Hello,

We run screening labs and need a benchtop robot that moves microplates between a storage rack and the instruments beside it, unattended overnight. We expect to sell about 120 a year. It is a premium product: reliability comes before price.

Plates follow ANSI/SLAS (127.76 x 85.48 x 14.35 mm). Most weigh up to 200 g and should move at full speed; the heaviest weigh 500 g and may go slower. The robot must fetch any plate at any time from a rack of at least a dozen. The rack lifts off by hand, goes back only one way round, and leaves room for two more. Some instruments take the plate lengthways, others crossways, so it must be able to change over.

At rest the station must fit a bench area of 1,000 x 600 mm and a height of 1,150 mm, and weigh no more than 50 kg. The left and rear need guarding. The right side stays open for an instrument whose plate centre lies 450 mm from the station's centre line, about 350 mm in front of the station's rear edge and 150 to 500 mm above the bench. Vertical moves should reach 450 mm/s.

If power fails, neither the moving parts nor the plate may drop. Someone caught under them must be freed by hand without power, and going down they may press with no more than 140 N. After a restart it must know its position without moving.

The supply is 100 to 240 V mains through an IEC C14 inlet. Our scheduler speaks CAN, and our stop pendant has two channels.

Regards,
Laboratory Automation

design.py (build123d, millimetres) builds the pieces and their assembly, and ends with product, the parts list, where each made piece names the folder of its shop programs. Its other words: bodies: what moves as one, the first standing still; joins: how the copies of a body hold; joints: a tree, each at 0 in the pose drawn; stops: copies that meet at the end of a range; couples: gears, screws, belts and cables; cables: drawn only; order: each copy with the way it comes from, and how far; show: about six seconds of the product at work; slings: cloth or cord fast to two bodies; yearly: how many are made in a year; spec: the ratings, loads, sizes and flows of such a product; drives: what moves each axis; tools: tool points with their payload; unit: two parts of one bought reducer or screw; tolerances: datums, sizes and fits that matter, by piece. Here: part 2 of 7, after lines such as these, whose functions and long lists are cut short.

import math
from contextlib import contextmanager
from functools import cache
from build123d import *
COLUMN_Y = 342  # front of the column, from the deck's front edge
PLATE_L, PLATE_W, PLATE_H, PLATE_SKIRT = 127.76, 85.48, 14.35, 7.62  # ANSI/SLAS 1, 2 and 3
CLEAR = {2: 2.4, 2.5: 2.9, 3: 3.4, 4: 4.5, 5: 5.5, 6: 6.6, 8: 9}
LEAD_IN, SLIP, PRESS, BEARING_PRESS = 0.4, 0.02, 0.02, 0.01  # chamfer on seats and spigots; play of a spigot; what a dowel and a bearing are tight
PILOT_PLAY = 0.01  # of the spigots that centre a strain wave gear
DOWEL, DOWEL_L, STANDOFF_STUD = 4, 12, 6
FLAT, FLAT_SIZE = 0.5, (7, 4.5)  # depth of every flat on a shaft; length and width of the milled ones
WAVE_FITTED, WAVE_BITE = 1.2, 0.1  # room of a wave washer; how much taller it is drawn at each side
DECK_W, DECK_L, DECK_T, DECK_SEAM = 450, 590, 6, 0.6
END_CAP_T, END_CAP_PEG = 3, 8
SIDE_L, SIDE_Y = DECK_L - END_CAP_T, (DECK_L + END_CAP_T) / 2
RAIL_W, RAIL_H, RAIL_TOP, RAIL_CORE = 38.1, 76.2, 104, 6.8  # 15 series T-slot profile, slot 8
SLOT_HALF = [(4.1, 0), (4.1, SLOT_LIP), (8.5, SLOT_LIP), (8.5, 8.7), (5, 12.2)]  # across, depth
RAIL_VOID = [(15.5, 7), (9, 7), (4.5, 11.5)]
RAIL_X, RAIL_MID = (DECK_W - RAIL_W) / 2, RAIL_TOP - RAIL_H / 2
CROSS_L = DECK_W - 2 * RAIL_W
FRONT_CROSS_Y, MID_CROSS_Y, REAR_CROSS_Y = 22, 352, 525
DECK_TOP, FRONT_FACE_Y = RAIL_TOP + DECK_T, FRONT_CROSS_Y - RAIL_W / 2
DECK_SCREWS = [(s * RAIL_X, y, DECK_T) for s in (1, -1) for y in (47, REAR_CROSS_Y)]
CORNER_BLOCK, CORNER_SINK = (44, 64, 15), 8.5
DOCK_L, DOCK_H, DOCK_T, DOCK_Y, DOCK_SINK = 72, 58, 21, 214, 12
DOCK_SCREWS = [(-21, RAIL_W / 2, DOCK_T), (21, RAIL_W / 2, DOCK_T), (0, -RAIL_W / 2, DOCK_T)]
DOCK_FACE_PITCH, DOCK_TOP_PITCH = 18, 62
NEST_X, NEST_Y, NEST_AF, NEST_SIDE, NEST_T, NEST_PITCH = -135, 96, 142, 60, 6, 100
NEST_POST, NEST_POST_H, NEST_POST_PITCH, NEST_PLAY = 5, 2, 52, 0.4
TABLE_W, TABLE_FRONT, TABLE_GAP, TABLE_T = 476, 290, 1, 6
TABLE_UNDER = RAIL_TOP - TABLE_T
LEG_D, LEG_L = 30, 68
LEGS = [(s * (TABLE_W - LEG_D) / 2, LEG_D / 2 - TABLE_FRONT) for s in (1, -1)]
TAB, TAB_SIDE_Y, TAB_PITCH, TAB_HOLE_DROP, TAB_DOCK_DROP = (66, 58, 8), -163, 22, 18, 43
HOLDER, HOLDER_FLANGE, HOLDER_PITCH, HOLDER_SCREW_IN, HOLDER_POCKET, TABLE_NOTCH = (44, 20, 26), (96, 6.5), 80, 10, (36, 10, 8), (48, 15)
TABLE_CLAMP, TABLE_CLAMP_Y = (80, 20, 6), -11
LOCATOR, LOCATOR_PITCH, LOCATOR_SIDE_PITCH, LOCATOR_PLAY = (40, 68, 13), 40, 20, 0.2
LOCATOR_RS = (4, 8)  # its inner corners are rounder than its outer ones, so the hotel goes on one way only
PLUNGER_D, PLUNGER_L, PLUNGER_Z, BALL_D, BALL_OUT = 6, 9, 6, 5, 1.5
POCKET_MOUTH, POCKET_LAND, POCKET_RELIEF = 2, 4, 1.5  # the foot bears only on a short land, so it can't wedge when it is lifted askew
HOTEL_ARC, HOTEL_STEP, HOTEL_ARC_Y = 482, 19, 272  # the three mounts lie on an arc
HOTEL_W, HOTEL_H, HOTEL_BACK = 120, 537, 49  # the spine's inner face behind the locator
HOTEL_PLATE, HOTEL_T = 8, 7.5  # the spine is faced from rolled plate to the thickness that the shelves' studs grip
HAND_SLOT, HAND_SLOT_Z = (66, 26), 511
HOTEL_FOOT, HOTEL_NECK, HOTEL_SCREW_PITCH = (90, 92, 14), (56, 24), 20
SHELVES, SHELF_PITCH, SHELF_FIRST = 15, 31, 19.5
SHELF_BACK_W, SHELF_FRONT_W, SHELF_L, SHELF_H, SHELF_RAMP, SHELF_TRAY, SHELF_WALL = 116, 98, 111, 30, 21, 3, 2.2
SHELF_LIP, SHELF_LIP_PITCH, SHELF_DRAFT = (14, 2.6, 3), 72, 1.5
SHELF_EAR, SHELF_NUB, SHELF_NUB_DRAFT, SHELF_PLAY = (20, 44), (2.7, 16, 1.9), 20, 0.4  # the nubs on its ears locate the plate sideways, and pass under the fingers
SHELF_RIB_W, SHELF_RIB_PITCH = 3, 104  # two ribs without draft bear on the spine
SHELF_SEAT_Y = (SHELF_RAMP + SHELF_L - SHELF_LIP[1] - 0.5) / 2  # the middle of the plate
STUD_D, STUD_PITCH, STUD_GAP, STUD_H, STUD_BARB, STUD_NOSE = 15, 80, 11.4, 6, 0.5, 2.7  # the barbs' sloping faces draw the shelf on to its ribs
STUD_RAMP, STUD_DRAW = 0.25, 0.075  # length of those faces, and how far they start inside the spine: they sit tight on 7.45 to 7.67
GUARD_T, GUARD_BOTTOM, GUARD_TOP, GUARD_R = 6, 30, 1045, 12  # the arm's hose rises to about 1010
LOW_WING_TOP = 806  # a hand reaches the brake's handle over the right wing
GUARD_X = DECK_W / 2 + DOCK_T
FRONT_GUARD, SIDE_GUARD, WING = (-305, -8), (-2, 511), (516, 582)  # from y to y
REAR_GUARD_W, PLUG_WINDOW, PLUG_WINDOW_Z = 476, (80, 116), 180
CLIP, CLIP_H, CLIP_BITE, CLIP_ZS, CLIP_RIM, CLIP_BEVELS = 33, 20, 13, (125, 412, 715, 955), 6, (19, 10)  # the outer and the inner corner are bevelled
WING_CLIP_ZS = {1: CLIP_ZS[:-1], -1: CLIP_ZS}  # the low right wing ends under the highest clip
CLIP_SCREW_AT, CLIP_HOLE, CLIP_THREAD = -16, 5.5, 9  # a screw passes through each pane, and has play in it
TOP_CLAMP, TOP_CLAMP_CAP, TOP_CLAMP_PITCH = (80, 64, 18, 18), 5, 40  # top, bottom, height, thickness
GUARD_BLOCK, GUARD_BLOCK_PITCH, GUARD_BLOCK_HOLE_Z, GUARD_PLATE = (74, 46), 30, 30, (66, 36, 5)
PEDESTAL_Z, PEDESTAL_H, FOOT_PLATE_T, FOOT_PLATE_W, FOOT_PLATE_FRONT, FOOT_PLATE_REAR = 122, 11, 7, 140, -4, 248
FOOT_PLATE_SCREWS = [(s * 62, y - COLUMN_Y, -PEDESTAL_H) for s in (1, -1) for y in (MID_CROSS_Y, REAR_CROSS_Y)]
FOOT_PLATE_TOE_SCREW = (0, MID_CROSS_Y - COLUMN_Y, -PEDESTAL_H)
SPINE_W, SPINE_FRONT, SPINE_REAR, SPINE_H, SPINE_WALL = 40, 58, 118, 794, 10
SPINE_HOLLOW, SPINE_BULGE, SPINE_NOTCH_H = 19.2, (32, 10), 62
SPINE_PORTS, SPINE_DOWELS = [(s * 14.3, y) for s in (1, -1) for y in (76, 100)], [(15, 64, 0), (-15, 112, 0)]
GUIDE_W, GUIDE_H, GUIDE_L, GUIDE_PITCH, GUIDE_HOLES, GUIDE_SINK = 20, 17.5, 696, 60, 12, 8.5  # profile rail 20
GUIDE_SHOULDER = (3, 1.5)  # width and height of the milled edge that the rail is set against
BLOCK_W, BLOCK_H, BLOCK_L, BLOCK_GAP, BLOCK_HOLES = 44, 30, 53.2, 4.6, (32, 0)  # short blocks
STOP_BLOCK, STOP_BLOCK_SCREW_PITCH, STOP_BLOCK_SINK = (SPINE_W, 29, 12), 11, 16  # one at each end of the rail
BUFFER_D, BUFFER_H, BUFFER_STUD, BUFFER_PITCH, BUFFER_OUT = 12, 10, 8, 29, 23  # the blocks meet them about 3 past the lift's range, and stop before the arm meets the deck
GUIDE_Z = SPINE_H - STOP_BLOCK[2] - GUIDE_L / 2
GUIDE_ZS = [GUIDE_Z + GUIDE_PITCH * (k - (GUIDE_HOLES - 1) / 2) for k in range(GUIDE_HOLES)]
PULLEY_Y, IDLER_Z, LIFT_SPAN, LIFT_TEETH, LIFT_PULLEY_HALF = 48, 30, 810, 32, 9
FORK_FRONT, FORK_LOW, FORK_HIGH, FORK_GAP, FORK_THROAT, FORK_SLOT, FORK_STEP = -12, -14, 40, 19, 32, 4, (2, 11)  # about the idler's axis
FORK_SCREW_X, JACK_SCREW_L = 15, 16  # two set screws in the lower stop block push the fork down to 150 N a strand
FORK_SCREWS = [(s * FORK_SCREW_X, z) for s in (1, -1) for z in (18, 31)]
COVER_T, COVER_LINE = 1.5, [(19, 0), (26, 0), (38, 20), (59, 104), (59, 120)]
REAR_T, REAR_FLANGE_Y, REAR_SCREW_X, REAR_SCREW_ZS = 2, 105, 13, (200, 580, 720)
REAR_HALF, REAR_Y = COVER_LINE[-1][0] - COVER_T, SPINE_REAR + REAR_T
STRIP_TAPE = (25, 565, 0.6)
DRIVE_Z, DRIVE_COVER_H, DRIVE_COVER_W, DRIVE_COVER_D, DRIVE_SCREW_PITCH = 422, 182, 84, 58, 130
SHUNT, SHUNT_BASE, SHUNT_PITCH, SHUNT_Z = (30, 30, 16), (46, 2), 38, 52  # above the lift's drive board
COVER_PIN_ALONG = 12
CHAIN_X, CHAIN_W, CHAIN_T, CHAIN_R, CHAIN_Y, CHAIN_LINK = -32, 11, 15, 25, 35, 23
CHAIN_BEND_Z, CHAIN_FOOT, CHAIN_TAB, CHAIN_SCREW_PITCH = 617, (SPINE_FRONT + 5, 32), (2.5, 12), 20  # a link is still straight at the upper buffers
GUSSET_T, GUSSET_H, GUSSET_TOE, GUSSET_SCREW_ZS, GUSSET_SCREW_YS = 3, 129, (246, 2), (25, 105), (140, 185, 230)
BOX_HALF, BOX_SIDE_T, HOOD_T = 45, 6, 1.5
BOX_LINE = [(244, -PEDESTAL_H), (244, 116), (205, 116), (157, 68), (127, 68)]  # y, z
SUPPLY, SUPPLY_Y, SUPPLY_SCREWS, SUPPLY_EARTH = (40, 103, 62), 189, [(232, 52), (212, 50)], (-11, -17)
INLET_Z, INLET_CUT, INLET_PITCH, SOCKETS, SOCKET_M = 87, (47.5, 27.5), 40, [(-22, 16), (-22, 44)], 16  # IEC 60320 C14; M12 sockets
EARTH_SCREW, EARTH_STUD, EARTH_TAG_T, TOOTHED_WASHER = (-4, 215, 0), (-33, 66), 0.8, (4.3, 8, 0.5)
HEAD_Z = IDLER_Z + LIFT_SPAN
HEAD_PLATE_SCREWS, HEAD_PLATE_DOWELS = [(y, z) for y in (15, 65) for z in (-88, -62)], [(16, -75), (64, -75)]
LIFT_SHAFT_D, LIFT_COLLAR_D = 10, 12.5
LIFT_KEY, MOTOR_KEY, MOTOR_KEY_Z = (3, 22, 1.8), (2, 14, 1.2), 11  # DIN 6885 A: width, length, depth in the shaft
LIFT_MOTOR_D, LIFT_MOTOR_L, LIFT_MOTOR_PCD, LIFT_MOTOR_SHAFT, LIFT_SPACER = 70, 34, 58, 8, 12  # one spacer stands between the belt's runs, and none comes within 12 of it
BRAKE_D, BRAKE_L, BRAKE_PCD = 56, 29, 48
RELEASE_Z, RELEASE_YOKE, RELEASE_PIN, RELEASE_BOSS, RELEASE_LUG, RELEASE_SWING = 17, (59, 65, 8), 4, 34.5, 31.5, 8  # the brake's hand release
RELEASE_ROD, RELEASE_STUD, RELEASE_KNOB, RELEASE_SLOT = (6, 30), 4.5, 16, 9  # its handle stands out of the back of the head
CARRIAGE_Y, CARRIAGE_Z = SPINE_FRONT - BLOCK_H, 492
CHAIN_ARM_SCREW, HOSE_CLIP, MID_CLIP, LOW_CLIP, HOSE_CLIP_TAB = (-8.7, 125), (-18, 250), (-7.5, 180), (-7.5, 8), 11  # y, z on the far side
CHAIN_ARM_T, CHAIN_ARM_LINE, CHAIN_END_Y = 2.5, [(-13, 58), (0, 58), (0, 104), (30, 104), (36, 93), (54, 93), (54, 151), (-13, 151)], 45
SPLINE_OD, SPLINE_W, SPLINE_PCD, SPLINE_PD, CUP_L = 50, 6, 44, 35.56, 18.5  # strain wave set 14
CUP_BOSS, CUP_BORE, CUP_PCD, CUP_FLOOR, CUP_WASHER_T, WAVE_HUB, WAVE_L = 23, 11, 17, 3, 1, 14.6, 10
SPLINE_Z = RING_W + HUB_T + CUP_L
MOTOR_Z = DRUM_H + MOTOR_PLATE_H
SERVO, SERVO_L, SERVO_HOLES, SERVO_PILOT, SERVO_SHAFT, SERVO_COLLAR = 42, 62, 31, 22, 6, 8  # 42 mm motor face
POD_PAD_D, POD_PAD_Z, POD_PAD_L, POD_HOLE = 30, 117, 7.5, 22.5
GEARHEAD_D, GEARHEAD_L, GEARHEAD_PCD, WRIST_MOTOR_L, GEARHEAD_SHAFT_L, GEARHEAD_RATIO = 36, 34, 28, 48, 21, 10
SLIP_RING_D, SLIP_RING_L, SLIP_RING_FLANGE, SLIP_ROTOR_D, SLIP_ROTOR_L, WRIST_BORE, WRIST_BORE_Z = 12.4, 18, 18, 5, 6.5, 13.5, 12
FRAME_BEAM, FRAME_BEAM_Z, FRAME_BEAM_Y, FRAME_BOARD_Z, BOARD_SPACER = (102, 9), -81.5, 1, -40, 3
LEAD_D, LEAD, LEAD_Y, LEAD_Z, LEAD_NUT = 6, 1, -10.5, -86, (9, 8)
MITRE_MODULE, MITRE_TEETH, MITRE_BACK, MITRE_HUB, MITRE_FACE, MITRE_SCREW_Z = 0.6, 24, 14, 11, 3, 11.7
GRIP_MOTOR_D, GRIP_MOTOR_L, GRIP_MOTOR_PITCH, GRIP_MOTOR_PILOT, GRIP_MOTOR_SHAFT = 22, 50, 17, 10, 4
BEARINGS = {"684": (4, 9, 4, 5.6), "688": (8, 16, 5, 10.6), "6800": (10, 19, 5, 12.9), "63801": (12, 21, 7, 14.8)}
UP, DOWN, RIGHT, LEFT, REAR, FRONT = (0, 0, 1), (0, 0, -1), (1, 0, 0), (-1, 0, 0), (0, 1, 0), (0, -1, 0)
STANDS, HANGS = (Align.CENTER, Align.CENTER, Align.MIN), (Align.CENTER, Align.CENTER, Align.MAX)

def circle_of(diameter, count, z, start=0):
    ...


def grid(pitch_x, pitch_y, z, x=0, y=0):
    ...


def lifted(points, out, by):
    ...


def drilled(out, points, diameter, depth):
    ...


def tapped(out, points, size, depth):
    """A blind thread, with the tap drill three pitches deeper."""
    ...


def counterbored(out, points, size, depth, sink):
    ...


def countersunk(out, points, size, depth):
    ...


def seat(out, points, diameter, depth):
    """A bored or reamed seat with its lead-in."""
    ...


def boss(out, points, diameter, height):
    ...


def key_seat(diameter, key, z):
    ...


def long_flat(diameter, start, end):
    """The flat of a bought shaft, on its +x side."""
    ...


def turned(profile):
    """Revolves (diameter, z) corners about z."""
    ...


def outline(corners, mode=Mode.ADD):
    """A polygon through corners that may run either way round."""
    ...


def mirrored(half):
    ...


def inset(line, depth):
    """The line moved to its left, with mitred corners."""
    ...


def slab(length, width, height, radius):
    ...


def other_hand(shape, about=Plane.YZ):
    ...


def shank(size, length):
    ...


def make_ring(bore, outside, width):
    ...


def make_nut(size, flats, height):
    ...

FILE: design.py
@cache
def make_flexspline():
    outside, inside, top = SPLINE_PD - 0.25, SPLINE_PD - 1.5, CUP_L + SPLINE_W
    with BuildPart() as cup:
        turned([(CUP_BORE, 0), (CUP_BOSS, 0), (CUP_BOSS, 0.3), (outside - 3.5, 0.3), (outside - 0.4, 1.8), (outside - 0.4, CUP_L - 0.4), (outside, CUP_L), (outside, top),
                (inside, top), (inside, 2), (inside - 2.6, 0.7), (CUP_BOSS, 0.7), (CUP_BOSS, CUP_FLOOR), (CUP_BORE, CUP_FLOOR)])
        drilled(DOWN, circle_of(CUP_PCD, 6, 0, 30), CLEAR[3], CUP_FLOOR)
    return cup.part


@cache
def make_wave_generator():
    outside = SPLINE_PD - 1.7
    with BuildPart() as plug:
        turned([(0, 0), (outside, 0), (outside, SPLINE_W), (outside - 2.6, SPLINE_W), (outside - 2.6, 3), (outside - 6.6, 3), (outside - 6.6, SPLINE_W),
                (WAVE_HUB, SPLINE_W), (WAVE_HUB, WAVE_L), (0, WAVE_L)])
        with BuildSketch():
            d_section(SERVO_SHAFT)
        extrude(amount=WAVE_L, mode=Mode.SUBTRACT)
    return plug.part


def d_section(diameter):
    Circle(diameter / 2)
    with Locations((diameter - FLAT, 0)):
        Rectangle(diameter, diameter, mode=Mode.SUBTRACT)


def servo_body(z, length):
    """A 42 mm motor with cut corners, and the round can of its encoder."""
    with BuildSketch(Plane.XY.offset(z)) as square:
        Rectangle(SERVO, SERVO)
        chamfer(square.vertices(), 4)
    extrude(square.sketch, amount=length - 14)
    boss(UP, [(0, 0, z + length - 14)], SERVO - 6, 14)


@cache
def make_servo_case():
    with BuildPart() as case:
        servo_body(0, SERVO_L)
        boss(DOWN, [(0, 0, 0)], SERVO_PILOT - PILOT_PLAY, 2)
        drilled(DOWN, [(0, 0, -2)], SERVO_COLLAR + 0.06, 12)
        drilled(DOWN, [(0, 0, 10)], 24, 32)
        drilled(DOWN, grid(SERVO_HOLES, SERVO_HOLES, 0), 3, 6)
    return case.part


@cache
def make_servo_rotor():
    collar = MOTOR_Z - SPLINE_Z - WAVE_L
    with BuildPart() as rotor:
        turned([(0, -collar), (SERVO_COLLAR, -collar), (SERVO_COLLAR, 10.05), (23, 10.05), (23, 41.95), (0, 41.95)])
        with BuildSketch(Plane.XY.offset(-collar)):
            d_section(SERVO_SHAFT)
        extrude(amount=0.2 - WAVE_L)
        drilled(DOWN, [(0, 0, 0.2 - collar - WAVE_L)], 3, 7)
    return rotor.part


@cache
def make_wrist_motor_case():
    with BuildPart() as case:
        Cylinder(GEARHEAD_D / 2, GEARHEAD_L, align=STANDS)
        servo_body(GEARHEAD_L, WRIST_MOTOR_L)
        boss(DOWN, [(0, 0, 0)], SERVO_PILOT - SLIP, 2)
        drilled(DOWN, [(0, 0, -2)], SERVO_SHAFT + 0.06, 12)
        drilled(DOWN, [(0, 0, 10)], 24, 20)
        drilled(DOWN, circle_of(GEARHEAD_PCD, 4, 0, 45), 3, 6)
    return case.part


@cache
def make_wrist_motor_shaft():
    with BuildPart() as shaft:
        turned([(0, -GEARHEAD_SHAFT_L), (SERVO_SHAFT, -GEARHEAD_SHAFT_L), (SERVO_SHAFT, 10.05), (23, 10.05), (23, 29.95), (0, 29.95)])
        long_flat(SERVO_SHAFT, -GEARHEAD_SHAFT_L, -4)
    return shaft.part


LIFT_MOTOR_SCREWS = circle_of(LIFT_MOTOR_PCD, 4, 0)


@cache
def make_lift_motor_case():
    with BuildPart() as case:
        Cylinder(LIFT_MOTOR_D / 2, LIFT_MOTOR_L, align=HANGS)
        chamfer(case.edges().filter_by(GeomType.CIRCLE), 1)
        Hole(LIFT_MOTOR_SHAFT / 2 + 0.03)
        drilled(UP, [(0, 0, -8)], 52, LIFT_MOTOR_L - 16)
        drilled(UP, LIFT_MOTOR_SCREWS, 4, 8)
        drilled(DOWN, circle_of(BRAKE_PCD, 3, -LIFT_MOTOR_L), 3, 7)
    return case.part


@cache
def make_lift_motor_rotor():
    d, rear = LIFT_MOTOR_SHAFT, -LIFT_MOTOR_L
    with BuildPart() as rotor:
        turned([(0, 19), (d, 19), (d, -8.05), (51, -8.05), (51, rear + 8.05), (d, rear + 8.05), (d, rear - 11), (0, rear - 11)])
        key_seat(d, MOTOR_KEY, MOTOR_KEY_Z)
        long_flat(d, rear, rear - 11)
    return rotor.part


@cache
def make_brake_body():
    """Two pins carry the release lever, which swings between two lugs."""
    (_, yoke, wide), swing = RELEASE_YOKE, math.radians(RELEASE_SWING)
    pressed = RELEASE_Z - wide / 2 / math.cos(swing) - RELEASE_LUG * math.tan(swing)
    with BuildPart() as body:
        turned([(16, BRAKE_L), (BRAKE_D, BRAKE_L), (BRAKE_D, 5), (16, 5)])
        boss(UP, circle_of(BRAKE_PCD, 3, 0), 5.5, 5)
        for side, out in ((1, REAR), (-1, FRONT)):
            boss(out, [(0, side * (BRAKE_D / 2 - 1), RELEASE_Z)], RELEASE_PIN, (yoke - BRAKE_D) / 2 + 1)
        with Locations((RELEASE_LUG, 0, pressed - 3), (RELEASE_LUG, 0, RELEASE_Z + wide / 2)):
            Box(5, 6, 3, align=(Align.MAX, Align.CENTER, Align.MIN))
        drilled(DOWN, circle_of(BRAKE_PCD, 3, 0), CLEAR[3], BRAKE_L)
    return body.part


@cache
def make_brake_lever():
    """About its pins; the links by which it draws the armature off the disc lie inside the brake"""
    bore, outside, wide = RELEASE_YOKE
    with BuildPart() as lever:
        with BuildSketch():
            Circle(outside / 2)
            Rectangle(RELEASE_BOSS, 10, align=(Align.MIN, Align.CENTER))
            Circle(bore / 2, mode=Mode.SUBTRACT)
            with Locations((-wide / 2, 0)):
                Rectangle(outside, outside, align=(Align.MAX, Align.CENTER), mode=Mode.SUBTRACT)
        extrude(amount=wide / 2, both=True)
        drilled(REAR, [(0, outside / 2, 0)], RELEASE_PIN + 0.06, outside)
        drilled(RIGHT, [(RELEASE_BOSS, 0, 0)], 5, RELEASE_BOSS)
    return lever.part


@cache
def make_release_handle():
    rod, length = RELEASE_ROD
    with BuildPart() as handle:
        turned([*shank(5, RELEASE_STUD), (5, 0), (rod, 0), (rod, length), (0, length)])
        with Locations((0, 0, length)):
            Sphere(RELEASE_KNOB / 2)
    return handle.part


@cache
def make_brake_disc():
    """It floats on the flat of the motor's rear shaft, and the springs clamp it against the motor's end."""
    with BuildPart() as disc:
        turned([(0, 0.05), (41, 0.05), (41, 4.95), (14, 4.95), (14, 10), (0, 10)])
        with BuildSketch():
            d_section(LIFT_MOTOR_SHAFT + SLIP)
        extrude(amount=10, mode=Mode.SUBTRACT)
    return disc.part


@cache
def make_grip_motor_case():
    with BuildPart() as case:
        Cylinder(GRIP_MOTOR_D / 2, GRIP_MOTOR_L, align=STANDS)
        boss(DOWN, [(0, 0, 0)], GRIP_MOTOR_PILOT - 0.1, 2)
        drilled(DOWN, [(0, 0, -2)], GRIP_MOTOR_SHAFT + 0.06, 8)
        drilled(DOWN, [(0, 0, 6)], 14, 10)
        drilled(DOWN, grid(GRIP_MOTOR_PITCH, 0, 0), 2, 4)
    return case.part


@cache
def make_grip_motor_shaft():
    with BuildPart() as shaft:
        turned([(0, -11), (GRIP_MOTOR_SHAFT, -11), (GRIP_MOTOR_SHAFT, 6.05), (13, 6.05), (13, 15.95), (0, 15.95)])
        long_flat(GRIP_MOTOR_SHAFT, -11, -3)
    return shaft.part


@cache
def make_mitre_gear(bore):
    """Its pitch cone has its apex at the origin and a tooth on +x."""
    m, lean = MITRE_MODULE, math.sqrt(0.5)
    cone = m * MITRE_TEETH * lean
    toe = 1 - MITRE_FACE / cone
    flank = [(-1.5 * m, 1.0 * m), (-0.5 * m, 0.87 * m), (0, 0.71 * m), (0.5 * m, 0.51 * m), (m, 0.27 * m)]  # height over the pitch cone, half thickness
    section = [((cone + h) * lean, s * w, (cone - h) * lean) for s in (1, -1) for h, w in flank[::s]]
    tooth = Solid.make_loft([Wire.make_polygon([Vector(p) * f for p in section]) for f in (1, toe)], ruled=True)
    root, heel = [(2 * (cone + h) * lean * 1.002, (cone - h) * lean * 1.002) for h in (-1.25 * m, -2.5 * m)]
    front = (root[0] * (toe - 0.01), root[1] * (toe - 0.01))
    with BuildPart() as gear:
        turned([(bore, front[1]), front, root, heel, (MITRE_HUB, heel[1] + 0.5), (MITRE_HUB, MITRE_BACK), (bore, MITRE_BACK)])
        with PolarLocations(0, MITRE_TEETH):
            add(tooth)
        drilled(RIGHT, [(MITRE_HUB / 2, 0, MITRE_SCREW_Z)], 3, MITRE_HUB / 2)
    return gear.part


@cache
def make_lead_screw():
    half, (journal, _, width, _) = FRAME_BEAM[0] / 2, BEARINGS["684"]
    with BuildPart() as screw:
        with Locations((0, 0, WAVE_FITTED / 2)):  # a wave washer at one shoulder takes up the end float
            Cylinder(LEAD_D / 2, 2 * half - WAVE_FITTED - 1)
            Cylinder(journal / 2 + 0.7, 2 * half - WAVE_FITTED)
        Cylinder(journal / 2, 2 * (half + width))
        long_flat(LEAD_D, MITRE_SCREW_Z - 2, MITRE_SCREW_Z + 2)
    return screw.part


@cache
def make_slip_ring_case():
    with BuildPart() as case:
        turned([(3.2, 2), (SLIP_RING_FLANGE, 2), (SLIP_RING_FLANGE, 0), (SLIP_RING_D, 0), (SLIP_RING_D, -SLIP_RING_L), (SLIP_ROTOR_D + 0.06, -SLIP_RING_L),
                (SLIP_ROTOR_D + 0.06, 2 - SLIP_RING_L), (9, 2 - SLIP_RING_L), (9, -2), (3.2, -2)])
    return case.part


@cache
def make_slip_ring_rotor():
    tip = -SLIP_RING_L - SLIP_ROTOR_L
    with BuildPart() as rotor:
        turned([(3.2, -2.05), (8.8, -2.05), (8.8, 1.95 - SLIP_RING_L + 0.1), (SLIP_ROTOR_D - 0.05, 1.95 - SLIP_RING_L + 0.1), (SLIP_ROTOR_D - 0.05, tip), (3.2, tip)])
    return rotor.part


@cache
def make_power_supply():
    with BuildPart() as supply:
        Box(*SUPPLY, align=STANDS)
        with Locations((-SUPPLY[0] / 2, 0, SUPPLY[2] / 2)), GridLocations(0, 8, 1, 10):
            Box(2, 3, SUPPLY[2] - 20, mode=Mode.SUBTRACT)
        drilled(RIGHT, [(SUPPLY[0] / 2, y - SUPPLY_Y, z) for y, z in SUPPLY_SCREWS], 3, 6)
        drilled(UP, [(*SUPPLY_EARTH, SUPPLY[2])], 4, 8)
    return supply.part


@cache
def make_mains_inlet():
    with BuildPart() as inlet:
        with BuildSketch():
            RectangleRounded(INLET_CUT[0] + 4, INLET_CUT[1] + 3.5, 2)
            SlotOverall(INLET_PITCH + 10, 10, rotation=90)
        extrude(amount=3)
        Box(INLET_CUT[0] - 0.6, INLET_CUT[1] - 0.6, 26, align=HANGS)
        with Locations((-12, 0, 3)):
            Box(16.5, 24, 17, align=HANGS, mode=Mode.SUBTRACT)
        with Locations((-14, 7, -14), (-14, -7, -14), (-10, 0, -14)):
            Box(4, 2, 15, align=STANDS)
        with Locations((14, 0, 3)):
            Box(11, 19, 3, align=STANDS)
        countersunk(UP, grid(0, INLET_PITCH, 3), 3, 3)
    return inlet.part


@cache
def make_panel_socket():
    with BuildPart() as body:
        add(make_nut(12, 19, 3))
        turned([(0, -12), (SOCKET_M, -12), (SOCKET_M, 0), (14, 0), (14, 12), (11, 12), (11, 4), (0, 4)])
    return body.part


@cache
def make_earth_tag():
    with BuildPart() as tag:
        add(make_ring(4.3, 8, EARTH_TAG_T))
        with Locations((0, -3, 0)):
            Box(3.6, 12, EARTH_TAG_T, align=(Align.CENTER, Align.MAX, Align.MIN))
    return tag.part


@cache
def make_shunt_regulator():
    with BuildPart() as unit:
        Box(SHUNT[0], *SHUNT_BASE, align=STANDS)
        Box(*SHUNT, align=STANDS)
        drilled(DOWN, grid(0, SHUNT_PITCH, 0), CLEAR[3], SHUNT_BASE[1])
    return unit.part


@cache
def make_strip_tape():
    with BuildPart() as tape:
        Box(*STRIP_TAPE, align=STANDS)
    return tape.part


@cache
def make_hole_plug():
    with BuildPart() as plug:
        catch = -POD_PAD_L - 0.1
        turned([(0, 1.2), (POD_HOLE + 2, 1.2), (POD_HOLE + 4, 0), (POD_HOLE - 0.1, 0), (POD_HOLE - 0.1, catch), (POD_HOLE + 0.8, catch), (POD_HOLE - 1, catch - 2),
                (POD_HOLE - 2.4, catch - 2), (POD_HOLE - 2.4, 0), (0, 0)])
    return plug.part


@cache
def make_p_clip(bore, tab):
    r = bore / 2
    with BuildPart() as clip:
        with Locations((0, 0, r + 1)):
            Cylinder(r + 1, bore, rotation=(90, 0, 0))
        with Locations((0, tab / 2, 0)):
            Box(0.9 * bore + 1, tab + bore, 1, align=STANDS)
        with Locations((0, 0, r + 1)):
            Cylinder(r, bore, rotation=(90, 0, 0), mode=Mode.SUBTRACT)
        drilled(UP, [(0, tab, 1)], CLEAR[3], 1)
    return clip.part


CHAIN_ENDS = [(-SPINE_W / 2, *CHAIN_FOOT), (-BLOCK_W / 2 - CHAIN_ARM_T, CARRIAGE_Y + CHAIN_END_Y, CARRIAGE_Z - PEDESTAL_Z + CHAIN_ARM_SCREW[1])]
CHAIN_SCREWS = [[(x, y, z), (x, y, z + way * CHAIN_SCREW_PITCH)] for (x, y, z), way in zip(CHAIN_ENDS, (-1, 1))]
CHAIN_RUNS = [(CHAIN_Y + 2 * CHAIN_R * k, z - CHAIN_TAB[1] / 2) for k, (_, _, z) in enumerate(CHAIN_ENDS)]


@cache
def make_energy_chain():
    """In the column's frame: it rises from the spine's foot, turns, and comes down to the carriage."""
    def band(thickness):
        with BuildSketch(Plane.YZ.offset(CHAIN_X)) as side:
            with Locations((CHAIN_Y + CHAIN_R, CHAIN_BEND_Z)):
                Circle(CHAIN_R + thickness / 2)
                Circle(CHAIN_R - thickness / 2, mode=Mode.SUBTRACT)
                Rectangle(4 * CHAIN_R, 2 * CHAIN_R, align=(Align.CENTER, Align.MAX), mode=Mode.SUBTRACT)
            for y, end in CHAIN_RUNS:
                with Locations((y, end)):
                    Rectangle(thickness, CHAIN_BEND_Z - end, align=(Align.CENTER, Align.MIN))
        return side.sketch

    with BuildPart() as chain:
        extrude(band(CHAIN_T), amount=CHAIN_W / 2, both=True)
        for ((face, y, z), (_, _, far_z)), (run_y, _) in zip(CHAIN_SCREWS, CHAIN_RUNS):
            with Locations((face - CHAIN_TAB[0] / 2, (y + run_y) / 2, z)):
                Box(CHAIN_TAB[0], abs(y - run_y) + 8, CHAIN_TAB[1])
            with Locations((face - CHAIN_TAB[0] / 2, y, (z + far_z) / 2)):
                Box(CHAIN_TAB[0], 8, CHAIN_SCREW_PITCH + CHAIN_TAB[1])
            with Locations(((face + CHAIN_X) / 2, run_y, z)):
                Box(face - CHAIN_X, 8, CHAIN_TAB[1])
            drilled(RIGHT, [(face, y, z), (face, y, far_z)], CLEAR[3], CHAIN_TAB[0])
        extrude(band(CHAIN_T - 4), amount=CHAIN_W / 2 - 1.5, both=True, mode=Mode.SUBTRACT)
        with Locations(*[(CHAIN_X, y, z) for y, end in CHAIN_RUNS for z in range(CHAIN_BEND_Z - 10, int(end) + CHAIN_LINK, -CHAIN_LINK)]):
            Box(CHAIN_W - 3, CHAIN_T, CHAIN_LINK - 8, mode=Mode.SUBTRACT)
    return chain.part


@cache
def make_microplate():
    with BuildPart() as plate:
        slab(PLATE_L, PLATE_W, PLATE_SKIRT, 3.18)
        slab(PLATE_L - 4, PLATE_W - 4, PLATE_H, 2)
        drilled(UP, [(9 * (i - 5.5), 9 * (j - 3.5), PLATE_H) for i in range(12) for j in range(8)], 6.9, 11)
    return plate.part


# ================================================================ deck
def rail_section():
    """Corners of the rail's outside and of its middle void, as (across, up)."""
    slot = [*[(-u, d) for u, d in SLOT_HALF], *SLOT_HALF[::-1]]
    w, h = RAIL_W / 2, RAIL_H / 2
    half = [*[(u, d - h) for u, d in slot], (w - 1.5, -h), (w, 1.5 - h), *[(w - d, z + u) for z in (-w, w) for u, d in slot], (w, h - 1.5), (w - 1.5, h)]
    void = mirrored(RAIL_VOID)
    return [*half, *[(-x, -z) for x, z in half]], [*void, *[(-x, -z) for x, z in void]]


def rail(length):
    """Along x, about its middle."""
    outside, void = rail_section()
    with BuildSketch(Plane.YZ) as section:
        outline(outside)
        outline(void, Mode.SUBTRACT)
        with GridLocations(0, RAIL_W, 1, 2):
            Circle(RAIL_CORE / 2, mode=Mode.SUBTRACT)
    extrude(section.sketch, amount=length / 2, both=True)


def rail_cores(x):
    return [(x, 0, s * RAIL_W / 2) for s in (1, -1)]


SIDE_RAIL_BOLTS = [(y - SIDE_Y, -RAIL_W / 2, s * RAIL_W / 2) for y in (FRONT_CROSS_Y, REAR_CROSS_Y) for s in (1, -1)]
CORE_THREAD = 20


@cache
def make_side_rail():
    with BuildPart() as profile:
        rail(SIDE_L)
        drilled(FRONT, SIDE_RAIL_BOLTS, CLEAR[8], RAIL_W)
        drilled(RIGHT, rail_cores(SIDE_L / 2), 8, CORE_THREAD)
    return profile.part


@cache
def make_cross_rail():
    with BuildPart() as profile:
        rail(CROSS_L)
        drilled(RIGHT, rail_cores(CROSS_L / 2), 8, CORE_THREAD)
        drilled(LEFT, rail_cores(-CROSS_L / 2), 8, CORE_THREAD)
    return profile.part


@cache
def make_end_cap():
    with BuildPart() as cap:
        slab(RAIL_W, RAIL_H, END_CAP_T, 1.5)
        chamfer(cap.edges().group_by(Axis.Z)[-1], 0.5)
        for peg, over in zip(grid(0, RAIL_W, 0), (0.04, -0.3)):  # one peg holds it, and the other keeps it from turning
            boss(DOWN, [peg], RAIL_CORE + over, END_CAP_PEG)
    return cap.part


CORNER_SCREWS = grid(0, RAIL_W, CORNER_BLOCK[2])


@cache
def make_corner_block():
    with BuildPart() as block:
        slab(*CORNER_BLOCK, 4)
        counterbored(UP, CORNER_SCREWS, 8, CORNER_BLOCK[2], CORNER_SINK)
    return block.part


DOCK_TOP = TABLE_UNDER - RAIL_MID
DOCK_FACE_HOLES = grid(DOCK_FACE_PITCH, 0, DOCK_T, y=RAIL_W / 2)
DOCK_TOP_HOLES = [(s * DOCK_TOP_PITCH / 2, DOCK_TOP, FRONT_FACE_Y - TABLE_CLAMP_Y) for s in (1, -1)]


@cache
def make_docking_block():
    """Its back lies on z = 0, on the middle of the rail's side; y is up."""
    with BuildPart() as block:
        with BuildSketch(), Locations((0, DOCK_TOP - DOCK_H / 2)):
            RectangleRounded(DOCK_L, DOCK_H, 2)
        extrude(amount=DOCK_T)
        counterbored(UP, DOCK_SCREWS, 6, DOCK_T, DOCK_SINK)
        tapped(UP, DOCK_FACE_HOLES, 6, 12)
        tapped(REAR, DOCK_TOP_HOLES, 4, 10)
    return block.part


NEST_HOLES = grid(0, NEST_PITCH, NEST_T)


@cache
def make_right_deck_plate():
    with BuildPart() as plate:
        with BuildSketch() as plan:
            outline([(DECK_SEAM / 2, 0), (DECK_W / 2, 0), (DECK_W / 2, DECK_L), (DECK_SEAM / 2, DECK_L)])
            with Locations((0, COLUMN_Y + FOOT_PLATE_FRONT - 0.5)):
                Rectangle(FOOT_PLATE_W + 1, DECK_L, align=(Align.CENTER, Align.MIN), mode=Mode.SUBTRACT)
            fillet(plan.vertices().filter_by(lambda v: v.X > DECK_SEAM), 3)
        extrude(amount=DECK_T)
        countersunk(UP, [point for point in DECK_SCREWS if point[0] > 0], 6, DECK_T)
        drilled(UP, grid(0, NEST_PITCH, DECK_T, -NEST_X, NEST_Y), 5, DECK_T)
    return plate.part


@cache
def make_left_deck_plate():
    return other_hand(make_right_deck_plate())


@cache
def make_regrip_nest():
    """Its posts take a microplate lengthways or crossways: two at each end, and two at each long side, which serve both ways round."""
    a, b = NEST_AF / 2, NEST_SIDE / 2
    ends, sides = [size + 2 * NEST_PLAY + NEST_POST for size in (PLATE_L, PLATE_W)]
    with BuildPart() as nest:
        with BuildSketch() as plan:
            outline(mirrored([(b, -a), (a, -b), (a, b), (b, a)]))
            fillet(plan.vertices(), 5)
        extrude(amount=NEST_T)
        boss(UP, grid(ends, NEST_POST_PITCH, NEST_T) + grid(NEST_POST_PITCH, ends, NEST_T) + grid(sides, sides, NEST_T), NEST_POST, NEST_POST_H)
        chamfer(nest.edges().group_by(Axis.Z)[-1], 1)
        countersunk(UP, NEST_HOLES, 5, NEST_T)
    return nest.part


# ================================================================ docking table and hotel
TAB_PLACES = [Pos(0, -TABLE_FRONT), Pos(TABLE_W / 2, TAB_SIDE_Y) * Rot(0, 0, 90), Pos(-TABLE_W / 2, TAB_SIDE_Y) * Rot(0, 0, -90)]  # -y is outward
HOTEL_PLACES = [Pos(0, HOTEL_ARC_Y) * Rot(0, 0, k * HOTEL_STEP) * Pos(0, -HOTEL_ARC) for k in (-1, 0, 1)]
HOLDER_SCREWS = grid(HOLDER_PITCH, 0, 0, y=HOLDER_SCREW_IN)
TABLE_CLAMP_HOLES = grid(DOCK_TOP_PITCH, 0, TABLE_CLAMP[2])
LOCATOR_SCREWS = grid(0, LOCATOR_PITCH, LOCATOR[2])


def spots(places, points, z):
    """Where the points of each placed piece fall, at height z."""
    return [((place * Pos(p)).position.X, (place * Pos(p)).position.Y, z) for place in places for p in points]


@cache
def make_table():
    with BuildPart() as table:
        with BuildSketch() as plan:
            outline(mirrored([(TABLE_W / 2, -TABLE_FRONT), (TABLE_W / 2, -TABLE_GAP)]))
            fillet(plan.vertices().group_by(Axis.Y)[0], LEG_D / 2)
            fillet(plan.vertices().group_by(Axis.Y)[-1], 3)
            with Locations(*TAB_PLACES):
                RectangleRounded(TABLE_NOTCH[0], 2 * TABLE_NOTCH[1], 4, mode=Mode.SUBTRACT)
        extrude(amount=TABLE_T)
        countersunk(UP, [(x, y, TABLE_T) for x, y in LEGS] + spots(TAB_PLACES, HOLDER_SCREWS, TABLE_T), 5, TABLE_T)
        drilled(UP, spots(HOTEL_PLACES, LOCATOR_SCREWS, TABLE_T), 4, TABLE_T)
        drilled(UP, spots([Pos(0, TABLE_CLAMP_Y)], TABLE_CLAMP_HOLES, TABLE_T), CLEAR[4], TABLE_T)
    return table.part


LEG_PROFILE = [(0, 0), (LEG_D - 2, 0), (LEG_D, 1), (LEG_D, LEG_L - 0.5), (LEG_D - 1, LEG_L), (0, LEG_L)]


@cache
def make_leg():
    with BuildPart() as leg:
        turned(LEG_PROFILE)
        tapped(UP, [(0, 0, LEG_L)], 5, 12)
        tapped(DOWN, [(0, 0, 0)], 6, 16)
    return leg.part


@cache
def make_tab_holder():
    """It hangs under z = 0, with its outer face on y = 0."""
    with BuildPart() as holder:
        for length, height in (HOLDER_FLANGE, HOLDER[::2]):
            with BuildSketch(), Locations((0, HOLDER[1] / 2)):
                RectangleRounded(length, HOLDER[1], 3)
            extrude(amount=-height)
        with BuildSketch(), Locations((0, TABLE_NOTCH[1] / 2)):
            RectangleRounded(*HOLDER_POCKET[:2], 3.5)
        extrude(amount=-HOLDER_POCKET[2], mode=Mode.SUBTRACT)
        drilled(UP, HOLDER_SCREWS, 5, HOLDER_FLANGE[1])
        tapped(FRONT, [(s * TAB_PITCH / 2, 0, -TAB_HOLE_DROP) for s in (1, -1)], 5, 12)
    return holder.part


TAB_SCREWS, TAB_DOCK_HOLE = grid(TAB_PITCH, 0, TAB[2], y=-TAB_HOLE_DROP), (0, -TAB_DOCK_DROP, TAB[2])


@cache
def make_docking_tab():
    with BuildPart() as tab:
        with BuildSketch():
            RectangleRounded(*TAB[:2], 4, align=(Align.CENTER, Align.MAX))
        extrude(amount=TAB[2])
        counterbored(UP, TAB_SCREWS, 5, TAB[2], 5)
        drilled(UP, [TAB_DOCK_HOLE], 6, TAB[2])
    return tab.part


@cache
def make_table_clamp():
    with BuildPart() as clamp:
        slab(*TABLE_CLAMP, 3)
        countersunk(UP, TABLE_CLAMP_HOLES, 4, TABLE_CLAMP[2])
    return clamp.part


PLUNGER_SPOTS = [(LOCATOR[0] / 2, k * LOCATOR_SIDE_PITCH, PLUNGER_Z) for k in (-1, 0, 1)]


def locator_plan(z, grow=0):
    with BuildSketch(Plane.XY.offset(z)) as plan:
        Rectangle(LOCATOR[0] + 2 * grow, LOCATOR[1] + 2 * grow)
        for end, radius in zip((0, -1), LOCATOR_RS):
            fillet(plan.vertices().group_by(Axis.Y)[end], radius + grow)
    return plan.sketch


@cache
def make_locator():
    with BuildPart() as locator:
        extrude(locator_plan(0), amount=LOCATOR[2])
        countersunk(UP, LOCATOR_SCREWS, 4, LOCATOR[2])
        seat(RIGHT, PLUNGER_SPOTS, PLUNGER_D, PLUNGER_L + 1)
    return locator.part

@cache
def make_plunger_body():
    """Its spring is not drawn"""
    with BuildPart() as body:
        turned([(0, -PLUNGER_L), (PLUNGER_D - 0.6, -PLUNGER_L), (PLUNGER_D + PRESS, 0.6 - PLUNGER_L), (PLUNGER_D + PRESS, 0), (BALL_D - 0.35, 0), (BALL_D + 0.06, -0.7),
                (BALL_D + 0.06, 1 - PLUNGER_L), (0, 1 - PLUNGER_L)])
    return body.part


@cache
def make_plunger_ball():
    with BuildPart() as ball:
        Sphere(BALL_D / 2, align=HANGS)
    return ball.part


HOTEL_SCREWS = [(k * HOTEL_SCREW_PITCH, HOTEL_FOOT[2] / 2) for k in (-1, 0, 1)]
SHELF_ZS = [SHELF_FIRST + k * SHELF_PITCH for k in range(SHELVES)]


@cache
def make_hotel_foot():
    """About the locator that it drops over."""
    (width, length, height), (neck, neck_l) = HOTEL_FOOT, HOTEL_NECK
    with BuildPart() as foot:
        with BuildSketch() as plan:
            outline(mirrored([(neck / 2, -HOTEL_BACK), (neck / 2, neck_l - HOTEL_BACK), (width / 2, neck_l - HOTEL_BACK), (width / 2, length - HOTEL_BACK)]))
            fillet(plan.vertices().filter_by(lambda v: v.Y > 1 - HOTEL_BACK), 6)
        extrude(amount=height)
        extrude(locator_plan(0, LOCATOR_PLAY), amount=height, mode=Mode.SUBTRACT)
        extrude(locator_plan(0, LOCATOR_PLAY + POCKET_MOUTH), amount=POCKET_MOUTH, taper=45, mode=Mode.SUBTRACT)
        relief = locator_plan(POCKET_LAND + POCKET_RELIEF, LOCATOR_PLAY + POCKET_RELIEF)
        extrude(relief, amount=height, mode=Mode.SUBTRACT)
        extrude(relief, amount=-POCKET_RELIEF, taper=45, mode=Mode.SUBTRACT)
        tapped(FRONT, [(x, -HOTEL_BACK, z) for x, z in HOTEL_SCREWS], 4, 10)
    return foot.part


@cache
def make_hotel_spine():
    """It lies flat, with y up and its outer face on top."""
    with BuildPart() as spine:
        with BuildSketch() as plan:
            Rectangle(HOTEL_W, HOTEL_H, align=(Align.CENTER, Align.MIN))
            fillet(plan.vertices().group_by(Axis.Y)[-1], 10)
            fillet(plan.vertices().group_by(Axis.Y)[0], 3)
            with Locations((0, HAND_SLOT_Z)):
                RectangleRounded(*HAND_SLOT, 8, mode=Mode.SUBTRACT)
        extrude(amount=HOTEL_T)
        drilled(UP, [(s * STUD_PITCH / 2, z, HOTEL_T) for z in SHELF_ZS for s in (1, -1)], STUD_D, HOTEL_T)
        countersunk(UP, [(x, z, HOTEL_T) for x, z in HOTEL_SCREWS], 4, HOTEL_T)
    return spine.part


SHELF_LEAN = math.tan(math.radians(SHELF_DRAFT))


def shelf_plan(wall, z):
    def on_side(y):
        return SHELF_BACK_W / 2 - (SHELF_BACK_W - SHELF_FRONT_W) / 2 * y / SHELF_L, y

    (tip, root), ear_x = [length / 2 for length in SHELF_EAR], PLATE_L / 2 + SHELF_PLAY + SHELF_NUB[0] + 0.5
    half = [(0, 0), on_side(0), on_side(SHELF_SEAT_Y - root), (ear_x, SHELF_SEAT_Y - tip), (ear_x, SHELF_SEAT_Y + tip), on_side(SHELF_SEAT_Y + root), on_side(SHELF_L), (0, SHELF_L)]
    with BuildSketch(Plane.XY.offset(z)) as plan:
        outline(mirrored(inset(half, wall)[1:-1]))
    return plan.sketch


@cache
def shelf_outside():
    """The shelf before it is cored: its back on y = 0, the mould's parting on z = 0."""
    high = SHELF_H / 2
    with BuildPart() as shelf:
        extrude(shelf_plan(0, 0), amount=high, taper=SHELF_DRAFT)
        mirror(about=Plane.XY)
        with BuildSketch(Plane.YZ):
            side = [(-1, high), (SHELF_WALL + 1, high), (SHELF_RAMP, SHELF_TRAY), (SHELF_L + 1, SHELF_TRAY)]
            outline([*side, *[(y, -z) for y, z in side[::-1]]])
        extrude(amount=SHELF_BACK_W, both=True, mode=Mode.INTERSECT)
        with BuildSketch(Plane.XY.offset(SHELF_TRAY)), Locations((0, SHELF_L - SHELF_LIP[1] / 2 - 0.5)), GridLocations(SHELF_LIP_PITCH, 0, 2, 1):
            Rectangle(*SHELF_LIP[:2])
        extrude(amount=SHELF_LIP[2], taper=8)
        with BuildSketch(Plane.XY.offset(SHELF_TRAY)), Locations((0, SHELF_SEAT_Y)), GridLocations(PLATE_L + 2 * SHELF_PLAY + SHELF_NUB[0], 0, 2, 1):
            Rectangle(*SHELF_NUB[:2])
        extrude(amount=SHELF_NUB[2], taper=SHELF_NUB_DRAFT)
        with Locations(*grid(SHELF_RIB_PITCH, 0, 0)):
            Box(SHELF_RIB_W, 1, SHELF_H, align=(Align.CENTER, Align.MIN, Align.CENTER))
        with Locations(*[(s * STUD_PITCH / 2, 0, 0) for s in (1, -1)]):
            add(shelf_stud())
    return shelf.part


def shelf_stud():
    """A web with a button that fills a hole in the spine, between two springy arms with barbs."""
    r, catch = STUD_D / 2 - 0.05, STUD_DRAW - HOTEL_T
    tip, button = catch - STUD_NOSE, STUD_GAP / 2 - 1.3
    with BuildPart() as web:
        for half, start, end in ((button, tip, tip + SHELF_WALL), (SHELF_WALL / 2, tip + 1, 1.5)):
            with BuildSketch():
                outline(mirrored([(half, start), (half, end)]))
            extrude(amount=STUD_D / 2, taper=SHELF_DRAFT)
        mirror(about=Plane.XY)
        Cylinder(r, 30, rotation=(90, 0, 0), mode=Mode.INTERSECT)
    with BuildPart() as stud:
        with BuildSketch():
            outline([(0, 1), (r, 1), (r, catch), (r + STUD_BARB + 0.05, catch - STUD_RAMP), (r + STUD_BARB + 0.05, catch - 0.7), (r - 0.4, tip), (0, tip)])
        revolve(axis=Axis.Y)
        with BuildSketch(Plane.XZ):
            Rectangle(2 * STUD_D, STUD_H)
            outline(mirrored([(STUD_GAP / 2 + STUD_H * SHELF_LEAN, -STUD_H), (STUD_GAP / 2, 0), (STUD_GAP / 2 + STUD_H * SHELF_LEAN, STUD_H)]), Mode.SUBTRACT)
        extrude(amount=20, both=True, mode=Mode.INTERSECT)
        add(web.part)
    return stud.part


@cache
def shelf_room():
    """What the core takes out from below: the hollow, and the gap that clears the hotel's foot."""
    high, draft, under = SHELF_H / 2, SHELF_H * SHELF_LEAN, SHELF_TRAY - SHELF_WALL
    with BuildPart() as room:
        extrude(shelf_plan(SHELF_WALL - draft / 2 + 0.3, -high - 1), amount=SHELF_H + 1, taper=SHELF_DRAFT)
        with BuildSketch(Plane.YZ):
            outline([(0, -SHELF_H), (0, high - 0.4), (SHELF_RAMP - 0.7, under), (SHELF_L, under), (SHELF_L, -SHELF_H)])
        extrude(amount=SHELF_BACK_W, both=True, mode=Mode.INTERSECT)
        with BuildSketch(Plane.XZ):
            outline(mirrored([(HOTEL_NECK[0] / 2 + 2, -high - 1), (HOTEL_NECK[0] / 2 + 1, -SHELF_TRAY - 1)]))
        extrude(amount=4, both=True)
    return room.part


@cache
def make_shelf():
    with BuildPart() as shelf:
        add(shelf_outside())
        add(shelf_room(), mode=Mode.SUBTRACT)
    return shelf.part


# ================================================================ guards; each lies flat, with y up from the bench
def pane(start, end, bottom, top=GUARD_TOP):
    with BuildSketch() as plan, Locations(((start + end) / 2, (bottom + top) / 2)):
        RectangleRounded(end - start, top - bottom, GUARD_R)
    extrude(plan.sketch, amount=GUARD_T)


def wing_pane(side, top):
    pane(0, WING[1] - WING[0], RAIL_TOP, top)
    drilled(DOWN, [(DECK_L + CLIP_SCREW_AT - WING[0], z, 0) for z in WING_CLIP_ZS[side]], CLIP_HOLE, GUARD_T)


FRONT_GUARD_HOLE = (TAB_SIDE_Y, TABLE_UNDER - TAB_DOCK_DROP, 0)
FRONT_GUARD_TAB_HOLES = grid(TAB_PITCH, 0, 0, TAB_SIDE_Y, TABLE_UNDER - TAB_HOLE_DROP)
SIDE_GUARD_HOLES = grid(DOCK_FACE_PITCH, 0, 0, DOCK_Y, RAIL_MID + RAIL_W / 2)
GUARD_BLOCK_HOLES = grid(GUARD_BLOCK_PITCH, 0, 0, DOCK_Y, TABLE_UNDER + GUARD_BLOCK_HOLE_Z)
REAR_GUARD_HOLES = grid(2 * RAIL_X, RAIL_W, 0, y=RAIL_MID)


@cache
def make_front_guard():
    with BuildPart() as guard:
        pane(*FRONT_GUARD, GUARD_BOTTOM)
        drilled(DOWN, [FRONT_GUARD_HOLE], 7, GUARD_T)
        drilled(DOWN, FRONT_GUARD_TAB_HOLES, 6, GUARD_T)
    return guard.part


@cache
def make_side_guard():
    with BuildPart() as guard:
        pane(*SIDE_GUARD, GUARD_BOTTOM)
        drilled(DOWN, SIDE_GUARD_HOLES, 7, GUARD_T)
        drilled(DOWN, GUARD_BLOCK_HOLES, 6, GUARD_T)
    return guard.part


@cache
def make_wing_guard():
    with BuildPart() as guard:
        wing_pane(1, LOW_WING_TOP)
    return guard.part


@cache
def make_high_wing_guard():
    with BuildPart() as guard:
        wing_pane(-1, GUARD_TOP)
    return guard.part


@cache
def make_rear_guard():
    with BuildPart() as guard:
        pane(-REAR_GUARD_W / 2, REAR_GUARD_W / 2, GUARD_BOTTOM)
        drilled(DOWN, REAR_GUARD_HOLES, 10, GUARD_T)
        drilled(DOWN, [(s * (GUARD_X + CLIP_SCREW_AT), z, 0) for s, zs in WING_CLIP_ZS.items() for z in zs], CLIP_HOLE, GUARD_T)
        with BuildSketch(), Locations((0, PLUG_WINDOW_Z)):
            RectangleRounded(*PLUG_WINDOW, 8)
        extrude(amount=GUARD_T, mode=Mode.SUBTRACT)
    return guard.part


CLIP_OUT = GUARD_T + CLIP_RIM
CLIP_SCREWS = [(REAR, (CLIP_SCREW_AT, CLIP_OUT, 0)), (RIGHT, (CLIP_OUT, CLIP_SCREW_AT, 0))]


@cache
def make_guard_clip():
    """About the corner where the inner faces of two guards would meet; +x and +y are outside."""
    with BuildPart() as clip:
        with BuildSketch() as plan:
            inside, (outer, inner) = CLIP_OUT - CLIP, CLIP_BEVELS
            outline([(CLIP_OUT, inside), (CLIP_OUT, CLIP_OUT - outer), (CLIP_OUT - outer, CLIP_OUT), (inside, CLIP_OUT), (inside, inside + inner), (inside + inner, inside)])
            fillet(plan.vertices(), 2)
            for turn, side in ((0, 1), (90, -1)):
                with Locations(Rot(0, 0, turn) * Pos(CLIP_OUT - CLIP, side * (GUARD_T / 2 + 0.1))):
                    RectangleRounded(2 * CLIP_BITE + 5, GUARD_T + 0.2, 2.6, mode=Mode.SUBTRACT)
        extrude(amount=CLIP_H / 2, both=True)
        for out, point in CLIP_SCREWS:
            drilled(out, [point], CLEAR[4], CLIP_RIM)
            tapped(out, lifted([point], out, -CLIP_OUT), 4, CLIP_THREAD)
    return clip.part


@cache
def make_guard_clamp():
    """It sits on the guards' top edge at z = 0 and runs along x."""
    top, bottom, height, thickness = TOP_CLAMP
    with BuildPart() as clamp:
        with BuildSketch(Plane.XZ) as side:
            outline(mirrored([(bottom / 2, TOP_CLAMP_CAP - height), (top / 2, TOP_CLAMP_CAP)]))
            fillet(side.vertices(), 2)
        extrude(amount=thickness / 2, both=True)
        Box(top + 2, GUARD_T + 0.2, height, align=HANGS, mode=Mode.SUBTRACT)
        drilled(FRONT, [(s * TOP_CLAMP_PITCH / 2, -thickness / 2, -7) for s in (1, -1)], 4, thickness / 2)
    return clamp.part


GUARD_BLOCK_SINK, GUARD_PLATE_SINK = 24, 7


@cache
def make_guard_block():
    """It stands on the docking block, its outer face on z = 0 and y up."""
    with BuildPart() as block:
        with BuildSketch():
            RectangleRounded(*GUARD_BLOCK, 3, align=(Align.CENTER, Align.MIN))
        extrude(amount=DOCK_T)
        counterbored(UP, grid(GUARD_BLOCK_PITCH, 0, DOCK_T, y=GUARD_BLOCK_HOLE_Z), 5, DOCK_T, GUARD_PLATE_SINK)
        counterbored(REAR, [(x, GUARD_BLOCK[1], DOCK_T - z) for x, _, z in DOCK_TOP_HOLES], 4, GUARD_BLOCK[1], GUARD_BLOCK_SINK)
    return block.part


@cache
def make_guard_plate():
    with BuildPart() as plate:
        slab(*GUARD_PLATE, 5)
        drilled(DOWN, grid(GUARD_BLOCK_PITCH, 0, 0), 5, GUARD_PLATE[2])
    return plate.part


# ================================================================ column
SPINE_SCREW_SINK = 6.5
FACET = (Vector(*COVER_LINE[3]) - Vector(*COVER_LINE[2])).normalized()
COVER_PIN = Vector(*inset(COVER_LINE[2:4], COVER_T + DOWEL / 2 + 0.1)[0]) + FACET * COVER_PIN_ALONG
COVER_PINS = [(s * round(COVER_PIN.X, 1), round(COVER_PIN.Y, 1), -PEDESTAL_H) for s in (1, -1)]  # they keep the covers' free edges off the carriage
GUSSET_FOOT_SCREWS = [(y, -PEDESTAL_H / 2) for y in GUSSET_SCREW_YS]


@cache
def make_foot_plate():
    under, step, rear = -PEDESTAL_H - FOOT_PLATE_T, REAR_Y + GUSSET_T, BOX_LINE[0][0] - 0.5
    with BuildPart() as plate:
        with BuildSketch(Plane.XY.offset(under)) as plan:
            outline(mirrored([(FOOT_PLATE_W / 2, FOOT_PLATE_FRONT), (FOOT_PLATE_W / 2, FOOT_PLATE_REAR)]))
            fillet(plan.vertices(), 4)
        extrude(amount=FOOT_PLATE_T)
        with BuildSketch() as pedestal:
            outline(mirrored([(SPINE_W / 2 + 6, SPINE_FRONT - 4), (SPINE_W / 2 + 6, step), (BOX_HALF, step), (BOX_HALF, rear)]))
            fillet(pedestal.vertices(), 8.5)
        extrude(amount=-PEDESTAL_H)
        countersunk(UP, FOOT_PLATE_SCREWS, 6, FOOT_PLATE_T)
        counterbored(DOWN, [(x, y, under) for x, y in SPINE_PORTS], 6, -under, SPINE_SCREW_SINK)
        tapped(UP, [EARTH_SCREW], 4, 9)
        drilled(UP, [FOOT_PLATE_TOE_SCREW], CLEAR[6], FOOT_PLATE_T)
        seat(UP, COVER_PINS, DOWEL - PRESS, FOOT_PLATE_T)
        seat(UP, SPINE_DOWELS, DOWEL - PRESS, 7)
        for side, out in ((1, RIGHT), (-1, LEFT)):
            tapped(out, [(side * BOX_HALF, y, z) for y, z in GUSSET_FOOT_SCREWS], 4, 9.5)
    return plate.part


def spine_hollow():
    """The belt's rear run goes down inside it."""
    middle, (bulge, bulge_l) = (SPINE_FRONT + SPINE_REAR) / 2, SPINE_BULGE
    half = [(SPINE_HOLLOW / 2, SPINE_FRONT + SPINE_WALL), (SPINE_HOLLOW / 2, middle - bulge_l / 2 - 2), (bulge / 2, middle - bulge_l / 2)]
    return mirrored([*half, *[(x, 2 * middle - y) for x, y in half[::-1]]])


REAR_SCREWS = [(s * REAR_SCREW_X, z) for s in (1, -1) for z in REAR_SCREW_ZS]
GUSSET_SCREWS = [(s * REAR_SCREW_X, z) for s in (1, -1) for z in GUSSET_SCREW_ZS]
STOP_BLOCK_ZS = [GUIDE_Z + s * (GUIDE_L + STOP_BLOCK[2]) / 2 for s in (-1, 1)]
STOP_BLOCK_SCREWS, BUFFER_SPOTS = grid(STOP_BLOCK_SCREW_PITCH, 0, STOP_BLOCK[1]), [(s * BUFFER_PITCH / 2, STOP_BLOCK[2] / 2, BUFFER_OUT) for s in (1, -1)]
JACK_SCREW_SPOTS = [(s * FORK_SCREW_X, STOP_BLOCK[2] / 2, (SPINE_FRONT - PULLEY_Y - FORK_STEP[0]) / 2) for s in (1, -1)]


@cache
def make_spine():
    with BuildPart() as spine:
        with BuildSketch():
            outline(mirrored([(SPINE_W / 2, SPINE_FRONT), (SPINE_W / 2, SPINE_REAR)]))
            outline(spine_hollow(), Mode.SUBTRACT)
            with Locations(*SPINE_PORTS):
                Circle(2.5, mode=Mode.SUBTRACT)
        extrude(amount=SPINE_H)
        with Locations((GUIDE_W / 2, SPINE_FRONT, GUIDE_Z)):  # the front is milled flat, and leaves this edge standing
            Box(*GUIDE_SHOULDER, GUIDE_L - 2, align=(Align.MIN, Align.MAX, Align.CENTER))
        seat(DOWN, SPINE_DOWELS, DOWEL + SLIP, 7)
        with BuildSketch(Plane.XZ.offset(-SPINE_FRONT)):
            RectangleRounded(SPINE_HOLLOW, 2 * SPINE_NOTCH_H, 5.5)
        extrude(amount=-SPINE_WALL, mode=Mode.SUBTRACT)
        drilled(DOWN, [(x, y, 0) for x, y in SPINE_PORTS], 6, 16)
        drilled(FRONT, [(0, SPINE_FRONT, z) for z in GUIDE_ZS], 5, SPINE_WALL)
        tapped(FRONT, [(x, SPINE_FRONT, IDLER_Z + z) for x, z in FORK_SCREWS], 4, 9.5)
        drilled(FRONT, [(x, SPINE_FRONT, z) for x, _, _ in STOP_BLOCK_SCREWS for z in STOP_BLOCK_ZS], 4, SPINE_WALL)
        tapped(REAR, [(x, SPINE_REAR, z) for x, z in REAR_SCREWS + GUSSET_SCREWS], 5, 9.5)
        tapped(REAR, [(0, SPINE_REAR, DRIVE_Z + z) for _, z, _ in DRIVE_BOARD_HOLES + SHUNT_SCREWS], 3, 5.5)
        tapped(LEFT, CHAIN_SCREWS[0], 3, 6.5)
        for side, out in ((1, RIGHT), (-1, LEFT)):
            tapped(out, [(side * SPINE_W / 2, PULLEY_Y + y, HEAD_Z + z) for y, z in HEAD_PLATE_SCREWS], 5, 11.5)
            seat(out, [(side * SPINE_W / 2, PULLEY_Y + y, HEAD_Z + z) for y, z in HEAD_PLATE_DOWELS], DOWEL - PRESS, SPINE_W / 2)
    return spine.part


@cache
def make_stop_block():
    """Its back lies on z = 0, and its buffers stand toward +y; one piece serves both ends of the rail."""
    width, deep, high = STOP_BLOCK
    with BuildPart() as block:
        slab(width, high, deep, 1)
        counterbored(UP, STOP_BLOCK_SCREWS, 4, deep, STOP_BLOCK_SINK)
        drilled(REAR, BUFFER_SPOTS + JACK_SCREW_SPOTS, 4, high)
    return block.part


FORK_BACK = SPINE_FRONT - PULLEY_Y


@cache
def make_idler_fork():
    with BuildPart() as fork:
        with BuildSketch(Plane.XZ.offset(-FORK_BACK)):
            with Locations((0, (FORK_LOW + FORK_HIGH) / 2)):
                RectangleRounded(SPINE_W, FORK_HIGH - FORK_LOW, 2)
            RectangleRounded(FORK_GAP, 2 * FORK_THROAT, 5.5, mode=Mode.SUBTRACT)
            with Locations(*FORK_SCREWS):
                SlotCenterToCenter(FORK_SLOT, CLEAR[4], rotation=90, mode=Mode.SUBTRACT)
        extrude(amount=FORK_BACK - FORK_FRONT)
        with Locations((0, *FORK_STEP)):
            Box(SPINE_W, FORK_HIGH, FORK_HIGH, align=(Align.CENTER, Align.MAX, Align.MIN), mode=Mode.SUBTRACT)
        seat(RIGHT, [(SPINE_W / 2, 0, 0)], BEARINGS["688"][0], SPINE_W)
        drilled(FRONT, [(FORK_SCREW_X, FORK_FRONT, 0)], 4, -FORK_FRONT)
    return fork.part


def stepped(steps, lead_in=LEAD_IN):
    """Corners of a shaft from (diameter, from z, to z) steps, with a lead-in at both ends."""
    corners = [p for d, a, b in steps for p in ((d, a), (d, b))]
    (d0, z0), (d1, z1) = corners[0], corners[-1]
    return [(d0 - 2 * lead_in, z0), (d0, z0 + lead_in), *corners[1:-1], (d1, z1 - lead_in), (d1 - 2 * lead_in, z1)]


def solid(corners):
    return [(0, corners[0][1]), *corners, (0, corners[-1][1])]


IDLER_AXLE = stepped([(BEARINGS["688"][0] - SLIP, -SPINE_W / 2, SPINE_W / 2)])
LIFT_COLLAR_Z, LIFT_KEY_Z = WAVE_FITTED - SPINE_W / 2, 5.5  # a wave washer at the collar takes up what the spine's width varies
LIFT_SHAFT = stepped([(LIFT_SHAFT_D, -SPINE_W / 2 - 5, LIFT_COLLAR_Z), (LIFT_COLLAR_D, LIFT_COLLAR_Z, -LIFT_PULLEY_HALF), (LIFT_SHAFT_D, -LIFT_PULLEY_HALF, SPINE_W / 2 + 5)])


@cache
def make_idler_axle():
    with BuildPart() as axle:
        turned(solid(IDLER_AXLE))
    return axle.part


@cache
def make_lift_shaft():
    with BuildPart() as shaft:
        turned(solid(LIFT_SHAFT))
        key_seat(LIFT_SHAFT_D, LIFT_KEY, LIFT_KEY_Z)
    return shaft.part
